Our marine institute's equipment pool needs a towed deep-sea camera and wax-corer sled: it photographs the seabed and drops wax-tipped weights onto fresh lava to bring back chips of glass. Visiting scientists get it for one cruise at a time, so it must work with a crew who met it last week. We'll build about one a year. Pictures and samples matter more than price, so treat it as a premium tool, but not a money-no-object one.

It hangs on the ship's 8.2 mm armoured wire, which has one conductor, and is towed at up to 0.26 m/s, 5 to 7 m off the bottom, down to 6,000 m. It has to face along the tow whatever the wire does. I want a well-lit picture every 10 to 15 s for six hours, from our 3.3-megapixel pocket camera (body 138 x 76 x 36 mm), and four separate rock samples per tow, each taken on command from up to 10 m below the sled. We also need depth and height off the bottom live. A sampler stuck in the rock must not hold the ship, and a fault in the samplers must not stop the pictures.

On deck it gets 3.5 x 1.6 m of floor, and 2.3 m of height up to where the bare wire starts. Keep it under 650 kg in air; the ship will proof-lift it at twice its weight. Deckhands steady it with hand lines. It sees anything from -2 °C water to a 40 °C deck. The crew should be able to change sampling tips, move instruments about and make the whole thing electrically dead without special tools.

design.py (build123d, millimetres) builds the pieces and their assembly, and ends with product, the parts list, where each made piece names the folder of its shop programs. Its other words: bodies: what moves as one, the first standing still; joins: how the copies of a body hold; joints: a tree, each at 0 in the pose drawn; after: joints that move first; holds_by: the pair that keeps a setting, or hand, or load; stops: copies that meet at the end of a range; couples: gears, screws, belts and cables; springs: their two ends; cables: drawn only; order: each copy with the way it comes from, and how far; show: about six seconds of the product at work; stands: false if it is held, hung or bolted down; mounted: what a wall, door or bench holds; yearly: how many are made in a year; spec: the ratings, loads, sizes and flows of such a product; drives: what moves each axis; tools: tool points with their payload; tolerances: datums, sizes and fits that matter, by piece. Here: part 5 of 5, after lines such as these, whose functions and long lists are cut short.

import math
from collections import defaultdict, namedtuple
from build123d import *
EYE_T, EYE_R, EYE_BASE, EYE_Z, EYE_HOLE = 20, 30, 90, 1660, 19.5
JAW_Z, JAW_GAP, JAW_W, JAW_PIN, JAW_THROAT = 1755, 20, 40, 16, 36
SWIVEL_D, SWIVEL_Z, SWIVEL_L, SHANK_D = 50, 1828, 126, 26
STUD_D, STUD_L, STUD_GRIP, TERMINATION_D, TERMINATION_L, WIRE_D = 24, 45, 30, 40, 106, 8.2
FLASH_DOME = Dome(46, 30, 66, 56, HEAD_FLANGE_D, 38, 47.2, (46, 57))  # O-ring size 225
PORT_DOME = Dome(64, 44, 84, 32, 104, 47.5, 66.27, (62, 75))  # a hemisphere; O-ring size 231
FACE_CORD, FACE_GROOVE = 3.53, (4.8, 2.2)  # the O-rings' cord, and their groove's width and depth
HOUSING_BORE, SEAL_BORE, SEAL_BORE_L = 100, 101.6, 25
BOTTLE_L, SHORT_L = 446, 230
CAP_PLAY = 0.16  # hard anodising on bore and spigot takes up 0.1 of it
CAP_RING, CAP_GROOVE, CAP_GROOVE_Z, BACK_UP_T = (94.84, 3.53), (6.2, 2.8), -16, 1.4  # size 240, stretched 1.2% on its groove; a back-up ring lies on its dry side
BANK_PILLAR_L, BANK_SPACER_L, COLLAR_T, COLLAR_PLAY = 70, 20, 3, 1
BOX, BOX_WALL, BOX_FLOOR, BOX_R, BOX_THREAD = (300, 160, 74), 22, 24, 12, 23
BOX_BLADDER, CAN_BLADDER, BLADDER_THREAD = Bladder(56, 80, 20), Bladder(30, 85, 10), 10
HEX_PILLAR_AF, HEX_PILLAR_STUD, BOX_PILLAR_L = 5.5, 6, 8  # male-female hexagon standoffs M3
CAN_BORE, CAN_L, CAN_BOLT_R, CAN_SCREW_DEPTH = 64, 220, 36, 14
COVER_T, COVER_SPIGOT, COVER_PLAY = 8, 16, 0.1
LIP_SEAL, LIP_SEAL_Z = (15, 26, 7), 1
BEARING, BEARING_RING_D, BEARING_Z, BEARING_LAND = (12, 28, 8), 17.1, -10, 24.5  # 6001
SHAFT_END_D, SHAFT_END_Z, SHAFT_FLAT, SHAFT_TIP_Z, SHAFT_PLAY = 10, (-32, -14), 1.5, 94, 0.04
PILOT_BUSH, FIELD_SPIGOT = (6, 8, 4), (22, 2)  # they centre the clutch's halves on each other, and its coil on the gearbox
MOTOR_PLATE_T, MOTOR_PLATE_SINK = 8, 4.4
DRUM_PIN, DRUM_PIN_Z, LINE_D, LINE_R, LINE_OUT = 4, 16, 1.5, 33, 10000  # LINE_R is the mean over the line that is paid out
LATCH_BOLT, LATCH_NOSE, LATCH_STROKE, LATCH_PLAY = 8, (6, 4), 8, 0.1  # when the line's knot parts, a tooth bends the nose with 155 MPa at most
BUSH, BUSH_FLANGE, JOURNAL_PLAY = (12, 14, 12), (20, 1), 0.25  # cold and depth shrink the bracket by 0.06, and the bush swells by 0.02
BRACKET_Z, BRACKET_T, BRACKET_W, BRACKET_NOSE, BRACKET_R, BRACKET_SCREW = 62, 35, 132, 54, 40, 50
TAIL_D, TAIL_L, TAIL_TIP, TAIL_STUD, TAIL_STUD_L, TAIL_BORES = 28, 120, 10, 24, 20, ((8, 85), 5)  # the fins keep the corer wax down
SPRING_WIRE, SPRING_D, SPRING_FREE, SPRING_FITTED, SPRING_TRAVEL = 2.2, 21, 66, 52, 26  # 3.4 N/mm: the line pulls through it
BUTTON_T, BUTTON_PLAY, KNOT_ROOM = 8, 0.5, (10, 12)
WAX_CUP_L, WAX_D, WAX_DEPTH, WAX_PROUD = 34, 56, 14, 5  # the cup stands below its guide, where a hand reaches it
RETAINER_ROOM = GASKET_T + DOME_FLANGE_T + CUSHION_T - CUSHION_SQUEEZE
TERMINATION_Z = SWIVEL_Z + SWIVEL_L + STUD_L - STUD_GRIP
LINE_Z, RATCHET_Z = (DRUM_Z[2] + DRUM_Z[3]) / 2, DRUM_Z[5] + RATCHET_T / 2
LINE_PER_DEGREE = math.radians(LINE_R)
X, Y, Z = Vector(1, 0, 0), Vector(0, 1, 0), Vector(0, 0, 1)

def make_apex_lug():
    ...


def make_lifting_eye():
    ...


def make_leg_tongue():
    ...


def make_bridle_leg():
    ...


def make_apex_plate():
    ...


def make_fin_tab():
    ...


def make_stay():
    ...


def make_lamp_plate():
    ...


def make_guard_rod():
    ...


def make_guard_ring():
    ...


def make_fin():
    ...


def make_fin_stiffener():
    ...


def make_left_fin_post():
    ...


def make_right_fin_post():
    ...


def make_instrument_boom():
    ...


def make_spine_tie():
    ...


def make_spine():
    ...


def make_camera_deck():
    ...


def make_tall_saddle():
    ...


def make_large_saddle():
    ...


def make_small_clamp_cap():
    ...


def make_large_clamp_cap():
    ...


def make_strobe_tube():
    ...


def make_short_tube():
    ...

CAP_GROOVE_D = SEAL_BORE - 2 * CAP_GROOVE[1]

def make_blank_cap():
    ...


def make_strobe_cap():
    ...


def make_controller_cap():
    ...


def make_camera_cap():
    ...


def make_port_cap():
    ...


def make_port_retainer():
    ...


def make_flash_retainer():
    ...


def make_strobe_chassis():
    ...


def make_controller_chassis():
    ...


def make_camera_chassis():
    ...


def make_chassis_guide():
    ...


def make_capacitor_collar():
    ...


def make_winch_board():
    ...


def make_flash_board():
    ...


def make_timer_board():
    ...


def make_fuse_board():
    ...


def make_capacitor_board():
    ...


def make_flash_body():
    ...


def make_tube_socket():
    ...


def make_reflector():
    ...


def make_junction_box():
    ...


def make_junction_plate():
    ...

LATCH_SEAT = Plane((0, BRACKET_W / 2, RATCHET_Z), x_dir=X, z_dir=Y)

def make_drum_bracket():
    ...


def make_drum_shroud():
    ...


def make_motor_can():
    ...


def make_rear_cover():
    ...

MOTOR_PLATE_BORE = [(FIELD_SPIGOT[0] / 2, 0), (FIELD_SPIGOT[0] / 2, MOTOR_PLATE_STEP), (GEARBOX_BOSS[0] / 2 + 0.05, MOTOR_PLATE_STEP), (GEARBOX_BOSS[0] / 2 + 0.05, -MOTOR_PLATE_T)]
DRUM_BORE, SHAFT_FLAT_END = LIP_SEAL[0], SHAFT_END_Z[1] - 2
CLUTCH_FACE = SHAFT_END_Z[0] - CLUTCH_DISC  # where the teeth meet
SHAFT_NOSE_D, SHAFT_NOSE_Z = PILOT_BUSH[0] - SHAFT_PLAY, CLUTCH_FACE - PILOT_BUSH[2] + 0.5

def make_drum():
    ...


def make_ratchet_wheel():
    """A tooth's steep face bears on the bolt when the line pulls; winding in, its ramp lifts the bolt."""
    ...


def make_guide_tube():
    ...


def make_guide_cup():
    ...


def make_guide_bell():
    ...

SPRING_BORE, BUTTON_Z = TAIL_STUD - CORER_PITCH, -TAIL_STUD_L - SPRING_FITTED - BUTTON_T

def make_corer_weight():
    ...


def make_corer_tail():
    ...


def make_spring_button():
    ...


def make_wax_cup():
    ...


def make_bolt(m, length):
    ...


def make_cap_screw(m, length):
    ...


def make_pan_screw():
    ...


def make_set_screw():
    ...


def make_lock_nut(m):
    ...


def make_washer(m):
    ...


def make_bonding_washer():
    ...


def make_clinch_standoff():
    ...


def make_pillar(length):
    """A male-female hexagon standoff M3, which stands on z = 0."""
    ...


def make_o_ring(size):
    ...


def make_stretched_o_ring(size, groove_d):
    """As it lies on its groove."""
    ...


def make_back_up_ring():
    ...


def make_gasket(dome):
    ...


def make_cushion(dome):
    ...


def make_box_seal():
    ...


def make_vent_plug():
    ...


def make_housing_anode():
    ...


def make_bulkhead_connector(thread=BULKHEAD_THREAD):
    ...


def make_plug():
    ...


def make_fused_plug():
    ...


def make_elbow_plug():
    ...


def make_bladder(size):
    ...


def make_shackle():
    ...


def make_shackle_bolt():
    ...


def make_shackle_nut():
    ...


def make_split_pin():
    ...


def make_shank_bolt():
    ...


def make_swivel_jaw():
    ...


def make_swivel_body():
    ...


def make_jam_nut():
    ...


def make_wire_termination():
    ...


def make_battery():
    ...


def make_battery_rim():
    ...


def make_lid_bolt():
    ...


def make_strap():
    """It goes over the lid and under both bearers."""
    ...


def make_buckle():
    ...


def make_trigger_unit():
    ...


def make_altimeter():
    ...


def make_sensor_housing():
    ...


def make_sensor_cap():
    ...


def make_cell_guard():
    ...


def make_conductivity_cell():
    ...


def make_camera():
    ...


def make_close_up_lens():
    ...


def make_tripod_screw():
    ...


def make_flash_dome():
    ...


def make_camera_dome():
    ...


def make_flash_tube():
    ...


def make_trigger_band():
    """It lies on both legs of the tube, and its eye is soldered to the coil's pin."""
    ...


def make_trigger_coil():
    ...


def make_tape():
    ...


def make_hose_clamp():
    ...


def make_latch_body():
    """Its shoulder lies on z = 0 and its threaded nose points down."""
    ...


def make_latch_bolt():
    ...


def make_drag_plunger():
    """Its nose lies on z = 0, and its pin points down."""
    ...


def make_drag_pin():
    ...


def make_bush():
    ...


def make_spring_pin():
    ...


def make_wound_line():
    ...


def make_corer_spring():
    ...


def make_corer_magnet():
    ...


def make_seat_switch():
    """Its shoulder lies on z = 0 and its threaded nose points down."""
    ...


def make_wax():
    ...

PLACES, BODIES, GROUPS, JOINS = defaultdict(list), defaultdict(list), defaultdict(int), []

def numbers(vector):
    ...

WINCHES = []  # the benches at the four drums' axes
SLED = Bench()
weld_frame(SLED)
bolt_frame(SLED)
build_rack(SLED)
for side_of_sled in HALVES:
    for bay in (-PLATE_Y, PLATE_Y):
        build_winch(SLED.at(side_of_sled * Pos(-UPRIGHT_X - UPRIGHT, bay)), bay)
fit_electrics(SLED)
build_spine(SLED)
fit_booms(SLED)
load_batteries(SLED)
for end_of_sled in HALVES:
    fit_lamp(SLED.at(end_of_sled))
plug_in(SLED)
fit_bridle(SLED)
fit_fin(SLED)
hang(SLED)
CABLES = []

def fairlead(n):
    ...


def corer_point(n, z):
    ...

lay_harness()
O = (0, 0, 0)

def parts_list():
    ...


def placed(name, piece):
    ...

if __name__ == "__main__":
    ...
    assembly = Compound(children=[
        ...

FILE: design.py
        *placed("Set screw", make_set_screw()),  # Set screw
        *placed("Motor can", make_motor_can()),  # Motor can
        *placed("Rear cover", make_rear_cover()),  # Rear cover
        *placed("Bulkhead connector", make_bulkhead_connector()),  # Bulkhead connector
        *placed("Can bladder", make_bladder(CAN_BLADDER)),  # Can bladder
        *placed("Drum", make_drum()),  # Drum
        *placed("Spring pin", make_spring_pin()),  # Spring pin
        *placed("Ratchet wheel", make_ratchet_wheel()),  # Ratchet wheel
        *placed("Wound line", make_wound_line()),  # Wound line
        *placed("Small clamp cap", make_small_clamp_cap()),  # Small clamp cap
        *placed("Drum bracket", make_drum_bracket()),  # Drum bracket
        *placed("Flanged bush", make_bush()),  # Flanged bush
        *placed("Drum shroud", make_drum_shroud()),  # Drum shroud
        *placed("Latch solenoid", make_latch_body()),  # Latch solenoid
        *placed("Latch bolt", make_latch_bolt()),  # Latch bolt
        *placed("Drag plunger", make_drag_plunger()),  # Drag plunger
        *placed("Drag pin", make_drag_pin()),  # Drag pin
        *placed("Guide tube", make_guide_tube()),  # Guide tube
        *placed("Guide cup", make_guide_cup()),  # Guide cup
        *placed("Guide bell", make_guide_bell()),  # Guide bell
        *placed("Seat switch", make_seat_switch()),  # Seat switch
        *placed("Tall saddle", make_tall_saddle()),  # Tall saddle
        *placed("Corer weight", make_corer_weight()),  # Corer weight
        *placed("Spring button", make_spring_button()),  # Spring button
        *placed("Corer spring", make_corer_spring()),  # Corer spring
        *placed("Corer magnet", make_corer_magnet()),  # Corer magnet
        *placed("Corer tail", make_corer_tail()),  # Corer tail
        *placed("Wax cup", make_wax_cup()),  # Wax cup
        *placed("Wax", make_wax()),  # Wax
        *placed("Junction plate", make_junction_plate()),  # Junction plate
        *placed("Board pillar", make_pillar(BOX_PILLAR_L)),  # Board pillar
        *placed("Fuse board", make_fuse_board()),  # Fuse board
        *placed("Junction box", make_junction_box()),  # Junction box
        *placed("Box seal", make_box_seal()),  # Box seal
        *placed("Long bulkhead connector", make_bulkhead_connector(BOX_THREAD)),  # Long bulkhead connector
        *placed("Box bladder", make_bladder(BOX_BLADDER)),  # Box bladder
        *placed("Controller cap", make_controller_cap()),  # Controller cap
        *placed("Cap O-ring", make_stretched_o_ring(CAP_RING, CAP_GROOVE_D)),  # Cap O-ring
        *placed("Back-up ring", make_back_up_ring()),  # Back-up ring
        *placed("Housing anode", make_housing_anode()),  # Housing anode
        *placed("Controller chassis", make_controller_chassis()),  # Controller chassis
        *placed("Clinch standoff", make_clinch_standoff()),  # Clinch standoff
        *placed("Chassis guide", make_chassis_guide()),  # Chassis guide
        *placed("Winch board", make_winch_board()),  # Winch board
        *placed("Blank cap", make_blank_cap()),  # Blank cap
        *placed("Short tube", make_short_tube()),  # Short tube
        *placed("Bonding washer", make_bonding_washer()),  # Bonding washer
        *placed("Vent plug", make_vent_plug()),  # Vent plug
        *placed("Large saddle", make_large_saddle()),  # Large saddle
        *placed("Large clamp cap", make_large_clamp_cap()),  # Large clamp cap
        *placed("Trigger unit", make_trigger_unit()),  # Trigger unit
        *placed("Sensor housing", make_sensor_housing()),  # Sensor housing
        *placed("Sensor cap", make_sensor_cap()),  # Sensor cap
        *placed("Cell guard", make_cell_guard()),  # Cell guard
        *placed("Conductivity cell", make_conductivity_cell()),  # Conductivity cell
        *placed("Spine", make_spine()),  # Spine
        *placed("Camera cap", make_camera_cap()),  # Camera cap
        *placed("Camera chassis", make_camera_chassis()),  # Camera chassis
        *placed("Still camera", make_camera()),  # Still camera
        *placed("Close-up lens", make_close_up_lens()),  # Close-up lens
        *placed("Tripod screw", make_tripod_screw()),  # Tripod screw
        *placed("Timer board", make_timer_board()),  # Timer board
        *placed("Port cap", make_port_cap()),  # Port cap
        *placed("Port O-ring", make_o_ring((PORT_DOME.seal, FACE_CORD))),  # Port O-ring
        *placed("Port gasket", make_gasket(PORT_DOME)),  # Port gasket
        *placed("Dome O-ring", make_o_ring((FLASH_DOME.seal, FACE_CORD))),  # Dome O-ring
        *placed("Camera dome", make_camera_dome()),  # Camera dome
        *placed("Port cushion", make_cushion(PORT_DOME)),  # Port cushion
        *placed("Port retainer", make_port_retainer()),  # Port retainer
        *placed("Strobe cap", make_strobe_cap()),  # Strobe cap
        *placed("Head connector", make_bulkhead_connector()),  # Head connector
        *placed("Strobe chassis", make_strobe_chassis()),  # Strobe chassis
        *placed("Flash board", make_flash_board()),  # Flash board
        *placed("Capacitor board", make_capacitor_board()),  # Capacitor board
        *placed("Bank pillar", make_pillar(BANK_PILLAR_L)),  # Bank pillar
        *placed("Capacitor collar", make_capacitor_collar()),  # Capacitor collar
        *placed("Bank spacer", make_pillar(BANK_SPACER_L)),  # Bank spacer
        *placed("Strobe tube", make_strobe_tube()),  # Strobe tube
        *placed("Altimeter", make_altimeter()),  # Altimeter
        *placed("Camera deck", make_camera_deck()),  # Camera deck
        *placed("Spine tie", make_spine_tie()),  # Spine tie
        *placed("Instrument boom", make_instrument_boom()),  # Instrument boom
        *placed("Battery", make_battery()),  # Battery
        *placed("Battery diaphragm", make_battery_rim()),  # Battery diaphragm
        *placed("Battery lid gasket", make_battery_rim()),  # Battery lid gasket
        *placed("Battery lid bolt", make_lid_bolt()),  # Battery lid bolt
        *placed("Strap", make_strap()),  # Strap
        *placed("Strap buckle", make_buckle()),  # Strap buckle
        *placed("Lamp plate", make_lamp_plate()),  # Lamp plate
        *placed("Guard rod", make_guard_rod()),  # Guard rod
        *placed("Guard ring", make_guard_ring()),  # Guard ring
        *placed("Flash body", make_flash_body()),  # Flash body
        *placed("Lamp connector", make_bulkhead_connector()),  # Lamp connector

        *placed("Tube socket", make_tube_socket()),  # Tube socket
        *placed("Flash tube", make_flash_tube()),  # Flash tube
        *placed("Trigger coil", make_trigger_coil()),  # Trigger coil
        *placed("Trigger band", make_trigger_band()),  # Trigger band
        *placed("Flash gasket", make_gasket(FLASH_DOME)),  # Flash gasket
        *placed("Flash dome", make_flash_dome()),  # Flash dome
        *placed("Flash cushion", make_cushion(FLASH_DOME)),  # Flash cushion
        *placed("Flash retainer", make_flash_retainer()),  # Flash retainer
        *placed("Tape", make_tape()),  # Tape
        *placed("Reflector", make_reflector()),  # Reflector
        *placed("Hose clamp", make_hose_clamp()),  # Hose clamp
        *placed("Stay", make_stay()),  # Stay
        *placed("Red plug", make_plug()),  # Red plug
        *placed("Head plug", make_plug()),  # Head plug
        *placed("Fused plug", make_fused_plug()),  # Fused plug
        *placed("Dummy plug", make_plug()),  # Dummy plug
        *placed("Black plug", make_plug()),  # Black plug
        *placed("Elbow plug", make_elbow_plug()),  # Elbow plug
        *placed("Lamp plug", make_elbow_plug()),  # Lamp plug
        *placed("Shorting plug", make_plug()),  # Shorting plug
        *placed("Apex plate", make_apex_plate()),  # Apex plate
        *placed("Lifting eye", make_lifting_eye()),  # Lifting eye
        *placed("Fin tab", make_fin_tab()),  # Fin tab
        *placed("Apex lug", make_apex_lug()),  # Apex lug
        *placed("Bridle leg", make_bridle_leg()),  # Bridle leg
        *placed("Leg tongue", make_leg_tongue()),  # Leg tongue
        *placed("Left fin post", make_left_fin_post()),  # Left fin post
        *placed("Right fin post", make_right_fin_post()),  # Right fin post
        *placed("Fin", make_fin()),  # Fin
        *placed("Fin stiffener", make_fin_stiffener()),  # Fin stiffener
        *placed("Shackle", make_shackle()),  # Shackle
        *placed("Shackle bolt", make_shackle_bolt()),  # Shackle bolt
        *placed("Shackle nut", make_shackle_nut()),  # Shackle nut
        *placed("Split pin", make_split_pin()),  # Split pin
        *placed("Swivel jaw", make_swivel_jaw()),  # Swivel jaw
        *placed("Swivel body", make_swivel_body()),  # Swivel body
        *placed("Jam nut", make_jam_nut()),  # Jam nut
        *placed("Wire termination", make_wire_termination()),  # Wire termination
        *placed("Bolt M8x25", make_bolt(8, 25)),  # Bolt M8x25
        *placed("Bolt M8x30", make_bolt(8, 30)),  # Bolt M8x30
        *placed("Bolt M8x35", make_bolt(8, 35)),  # Bolt M8x35
        *placed("Bolt M8x40", make_bolt(8, 40)),  # Bolt M8x40
        *placed("Bolt M8x45", make_bolt(8, 45)),  # Bolt M8x45
        *placed("Bolt M8x55", make_bolt(8, 55)),  # Bolt M8x55
        *placed("Bolt M8x60", make_bolt(8, 60)),  # Bolt M8x60
        *placed("Bolt M8x70", make_bolt(8, 70)),  # Bolt M8x70
        *placed("Bolt M8x100", make_bolt(8, 100)),  # Bolt M8x100
        *placed("Bolt M8x110", make_bolt(8, 110)),  # Bolt M8x110
        *placed("Bolt M10x25", make_bolt(10, 25)),  # Bolt M10x25
        *placed("Bolt M10x35", make_bolt(10, 35)),  # Bolt M10x35
        *placed("Bolt M10x40", make_bolt(10, 40)),  # Bolt M10x40
        *placed("Bolt M12x40", make_bolt(12, 40)),  # Bolt M12x40
        *placed("Cap screw M4x8", make_cap_screw(4, 8)),  # Cap screw M4x8
        *placed("Cap screw M4x16", make_cap_screw(4, 16)),  # Cap screw M4x16
        *placed("Cap screw M4x20", make_cap_screw(4, 20)),  # Cap screw M4x20
        *placed("Cap screw M4x25", make_cap_screw(4, 25)),  # Cap screw M4x25
        *placed("Cap screw M5x25", make_cap_screw(5, 25)),  # Cap screw M5x25
        *placed("Cap screw M6x20", make_cap_screw(6, 20)),  # Cap screw M6x20
        *placed("Cap screw M6x90", make_cap_screw(6, 90)),  # Cap screw M6x90
        *placed("Cap screw M8x20", make_cap_screw(8, 20)),  # Cap screw M8x20
        *placed("Cap screw M8x30", make_cap_screw(8, 30)),  # Cap screw M8x30
        *placed("Cap screw M8x40", make_cap_screw(8, 40)),  # Cap screw M8x40
        *placed("Cap screw M8x45", make_cap_screw(8, 45)),  # Cap screw M8x45
        *placed("Cap screw M8x55", make_cap_screw(8, 55)),  # Cap screw M8x55
        *placed("Cap screw M8x60", make_cap_screw(8, 60)),  # Cap screw M8x60
        *placed("Lock nut M8", make_lock_nut(8)),  # Lock nut M8
        *placed("Lock nut M10", make_lock_nut(10)),  # Lock nut M10
        *placed("Lock nut M12", make_lock_nut(12)),  # Lock nut M12
        *placed("Lock nut M16", make_lock_nut(16)),  # Lock nut M16
        *placed("Pan screw M3x6", make_pan_screw()),  # Pan screw M3x6
        *placed("Shank bolt M16x70", make_shank_bolt()),  # Shank bolt M16x70
        *placed("Thread lock screw M3x8", make_cap_screw(3, 8)),  # Thread lock screw M3x8
        *placed("Thread lock screw M4x10", make_cap_screw(4, 10)),  # Thread lock screw M4x10
        *placed("Thread lock screw M4x55", make_cap_screw(4, 55)),  # Thread lock screw M4x55
        *placed("Washer M4", make_washer(4)),  # Washer M4
        *placed("Washer M6", make_washer(6)),  # Washer M6
        *placed("Washer M8", make_washer(8)),  # Washer M8
        *placed("Washer M10", make_washer(10)),  # Washer M10
    ])

NUMBERED = list(enumerate(WINCHES, 1))
DRUM_RANGE = round(LINE_OUT / LINE_PER_DEGREE)


def fits(*rounds):
    """The tolerances of a turned piece, from the diameter, height and band of each fit before it is coated."""
    return {"general": "ISO 2768-mK", "features": [{"at": [d / 2, 0, z], "size": band} for d, z, band in rounds]}


def every(joint, value):
    return {f"{joint} {n}": value for n, _ in NUMBERED}


# The sled swings on its shackle until something meets, and its weight rights it.
SWING = {"slack": True, "after": every("latch", LATCH_STROKE) | every("drum", DRUM_RANGE)}  # it swings with the corers stowed too, which then lean in their seats

product = {
    "name": "Towed deep-sea camera and wax-corer sled",
    "yearly": 1,
    "pieces": parts_list(),
    "bodies": {"wire": BODIES["wire"], **BODIES},
    "joins": JOINS,
    "joints": [
        {"name": "yaw", "type": "hinge", "on": "wire", "moves": "swivel", "at": [0, 0, SWIVEL_Z], "axis": [0, 0, 1], "holds_by": "load"},  # the flow on the fin turns it
        {"name": "roll", "type": "hinge", "on": "swivel", "moves": "shackle", "at": [0, 0, JAW_Z], "axis": [0, 1, 0], **SWING},
        {"name": "pitch", "type": "hinge", "on": "shackle", "moves": "sled", "at": [0, 0, EYE_Z], "axis": [1, 0, 0], **SWING},
        *[{"name": f"latch {n}", "type": "slide", "on": "sled", "moves": f"latch {n}", "at": numbers(drive.point(LATCH_SEAT.origin)), "axis": numbers(drive.way(LATCH_SEAT.z_dir)), "range": [0, LATCH_STROKE]} for n, drive in NUMBERED],
        *[{"name": f"drum {n}", "type": "hinge", "on": "sled", "moves": f"drum {n}", "at": numbers(drive.point(O)), "axis": numbers(drive.way(-Z)), "range": [0, DRUM_RANGE], "after": {f"latch {n}": LATCH_STROKE}} for n, drive in NUMBERED],
        *[{"name": f"corer {n}", "type": "cord", "on": "sled", "moves": f"corer {n}", "at": numbers(fairlead(n)), "axis": [0, 0, -1], "range": [0, LINE_OUT]} for n, _ in NUMBERED],
        *[{"name": f"button {n}", "type": "slide", "on": f"corer {n}", "moves": f"button {n}", "at": numbers(corer_point(n, BUTTON_Z)), "axis": [0, 0, 1], "range": [0, SPRING_TRAVEL]} for n, _ in NUMBERED],
    ],
    "couples": [{"follows": f"corer {n}", "drive": f"drum {n}", "ratio": round(LINE_PER_DEGREE, 4), "drum": f"Drum-{n}"} for n, _ in NUMBERED],
    "stops": [
        *[{"joint": f"corer {n}", "at": 0, "between": [f"Corer tail-{n}", f"Guide cup-{n}"]} for n, _ in NUMBERED],
        *[{"joint": f"button {n}", "at": at, "between": [f"Spring button-{n}", f"{piece}-{n}"]} for n, _ in NUMBERED for at, piece in ((0, "Corer weight"), (SPRING_TRAVEL, "Corer tail"))],
    ],
    "springs": [{"copy": f"Corer spring-{n}", "from": [f"button {n}", numbers(corer_point(n, BUTTON_Z + BUTTON_T))], "to": [f"corer {n}", numbers(corer_point(n, -TAIL_STUD_L))]} for n, _ in NUMBERED],
    "drives": [
        *[{"joint": f"drum {n}", "by": [f"Gearbox-{n}", f"Motor shaft-{n}"], "rated": 5, "peak": 10, "speed": 360} for n, _ in NUMBERED],
        *[{"joint": f"latch {n}", "by": [f"Latch solenoid-{n}", f"Latch bolt-{n}"], "rated": 15, "peak": 25, "speed": 100} for n, _ in NUMBERED],
    ],
    "tools": [{"on": f"Wax cup-{n}", "at": numbers(PLACES["Wax cup"][n - 1].position - Z * (WAX_CUP_L + WAX_PROUD)), "payload_kg": 0.1} for n, _ in NUMBERED],
    # Each battery has a 10 A fuse in its plug and an ideal diode on its fuse board.
    # Rail A: 24 V, the two aft batteries through the first fuse board, 9.6 A. It feeds the flash board (8.6 A) and the camera's timer board (1 A).
    # Rail B: 24 V, the two forward batteries through the second fuse board, 8.9 A. It feeds the winch board (8.6 A at most), the trigger unit, the sensor unit and through that the altimeter.
    # The rails float from each other and from the frame. Each runs through one loop of the shorting plug: pulling it stops all drives, and the flash board dumps both banks to 50 V in 25 s.
    # If that fails, a 100 kohm 3 W 500 V resistor across the capacitors, on each capacitor board, drains its bank to 50 V in 16 min.
    # Each winch has one lead of five cores from the winch board, with a MOSFET for its motor (2.8 A, read by a shunt), its clutch (0.25 A) and its latch (4 A), and an input for its seat switch.
    # The latches are drawn one at a time: 96 W for 0.2 s pull 25 N at the start of the stroke, 18 more than the spring. Pulses of 25% duty then hold each drawn on 6 W, with 30 N.
    # To drop, the motor takes the line's pull off the ratchet, the latch is drawn and the clutch opens; the drag stops the drum within 1.5 turns of the landing.
    # The winches wind in one at a time under the shot latch, on 1.4 A at most, of which the oil takes 0.4. The motor is cut when its current has risen 1.5 A, 2.7 N m, over that of the haul.
    # The corer's spring has then given 15 to 18 mm, whatever the oil takes, so it stays seated when the drum backs a tooth, 10.5 mm.
    # A cut with the seat switch closed is reported as home, one with it open as a snag, and 70 s without a cut as a lost corer.
    # The flash board charges a bank of 311 J for each head to 360 V, and fires each by its own lead; a one-shot stops the charger for 0.16 s from each shot.
    # The camera's second port carries its USB, and the timer's serial line for start delay and interval; a dummy plug closes it for the tow.
    # The altimeter reports to the sensor unit, which talks up the wire through the swivel and passes commands to the trigger unit, and that to four optocouplers; a fifth sends the corers' state back the same way.
    "cables": CABLES,
    "order": SLED.steps,
    "show": [
        {"move": {"yaw": 30}, "seconds": 1},
        {"light": True, "seconds": 0.4},
        {"move": every("latch", LATCH_STROKE), "seconds": 0.3},
        {"move": every("drum", 720), "seconds": 0.8},
        {"move": {"yaw": 10, "pitch": 3, "roll": -2}, "seconds": 0.8},
        {"move": {"yaw": 0, "pitch": 0, "roll": 0}, "seconds": 0.8},
        {"move": every("drum", 0), "seconds": 2, "steady": True},
        {"move": every("latch", 0), "seconds": 0.3},
    ],
    "tolerances": {
        "Drum shaft": fits(
            (BEARING[0], BEARING_Z + BEARING[2] / 2, "js6"), (DRUM_BORE, LIP_SEAL_Z + LIP_SEAL[2] / 2, "h8"), (DRUM_BORE - SHAFT_PLAY, LINE_Z, "h8"),
            (BUSH[0] - JOURNAL_PLAY, SHAFT_TIP_Z - 5, "h8"), (SHAFT_END_D, SHAFT_END_Z[1] - 1, "h8"), (SHAFT_NOSE_D, CLUTCH_FACE, "h8")),
        "Winch head": fits((BEARING[1], BEARING_Z + BEARING[2] / 2, "JS7"), (LIP_SEAL[1], LIP_SEAL_Z + LIP_SEAL[2] / 2, "H8"), (CAN_BORE - COVER_PLAY, -3, "h8")),
        "Rear cover": fits((CAN_BORE - COVER_PLAY, -3, "h8")),
        "Motor plate": fits((FIELD_SPIGOT[0], -1, "H8"), (2 * MOTOR_PLATE_BORE[-1][0], 1 - MOTOR_PLATE_T, "H8")),
        "Drum": fits((DRUM_BORE, LINE_Z, "H8")),
        "Drum bracket": fits((BUSH[1], BRACKET_T - 5, "H8")),
        **{f"{kind} tube": fits(*[(SEAL_BORE, z, "H7") for z in (-12, 12 - length)]) for kind, length in (("Strobe", BOTTLE_L), ("Short", SHORT_L))},
        **{f"{kind} cap": fits((SEAL_BORE - CAP_PLAY, -5, "h7"), (CAP_GROOVE_D, CAP_GROOVE_Z + 3, "h9")) for kind in ("Blank", "Strobe", "Camera", "Controller", "Port")},
        **{f"{kind} retainer": {"general": "ISO 2768-mK", "datums": [[dome.ring / 2 - 1, 0, 0]], "features": [{"at": [dome.cushion[1] / 2, 0, RETAINER_ROOM], "place": 0.05}]}
           for kind, dome in (("Flash", FLASH_DOME), ("Port", PORT_DOME))},
    },
    "stands": False,  # it hangs on the ship's wire; on deck it stands on its four pads
    "mounted": ["Wire termination-1"],
    "spec": {
        "grams": 550000,
        "size": [3006, 1400, TERMINATION_Z + TERMINATION_L],
        "volts": 24,
        "watts": 83,  # the mean over a tow, with 620 J every 12 s and 2.6 W in the banks' drains
        "run_hours": 6,
        "depth_m": 6000,
        "use": "outdoor, wet",
        "celsius": [-2, 40],
        "loads": [{"on": f"Battery bearer-{n}", "newtons": 2700, "way": [0, 0, -1]} for n in (1, 2)],  # with the weight, a proof load of twice the weight in air
    },
}
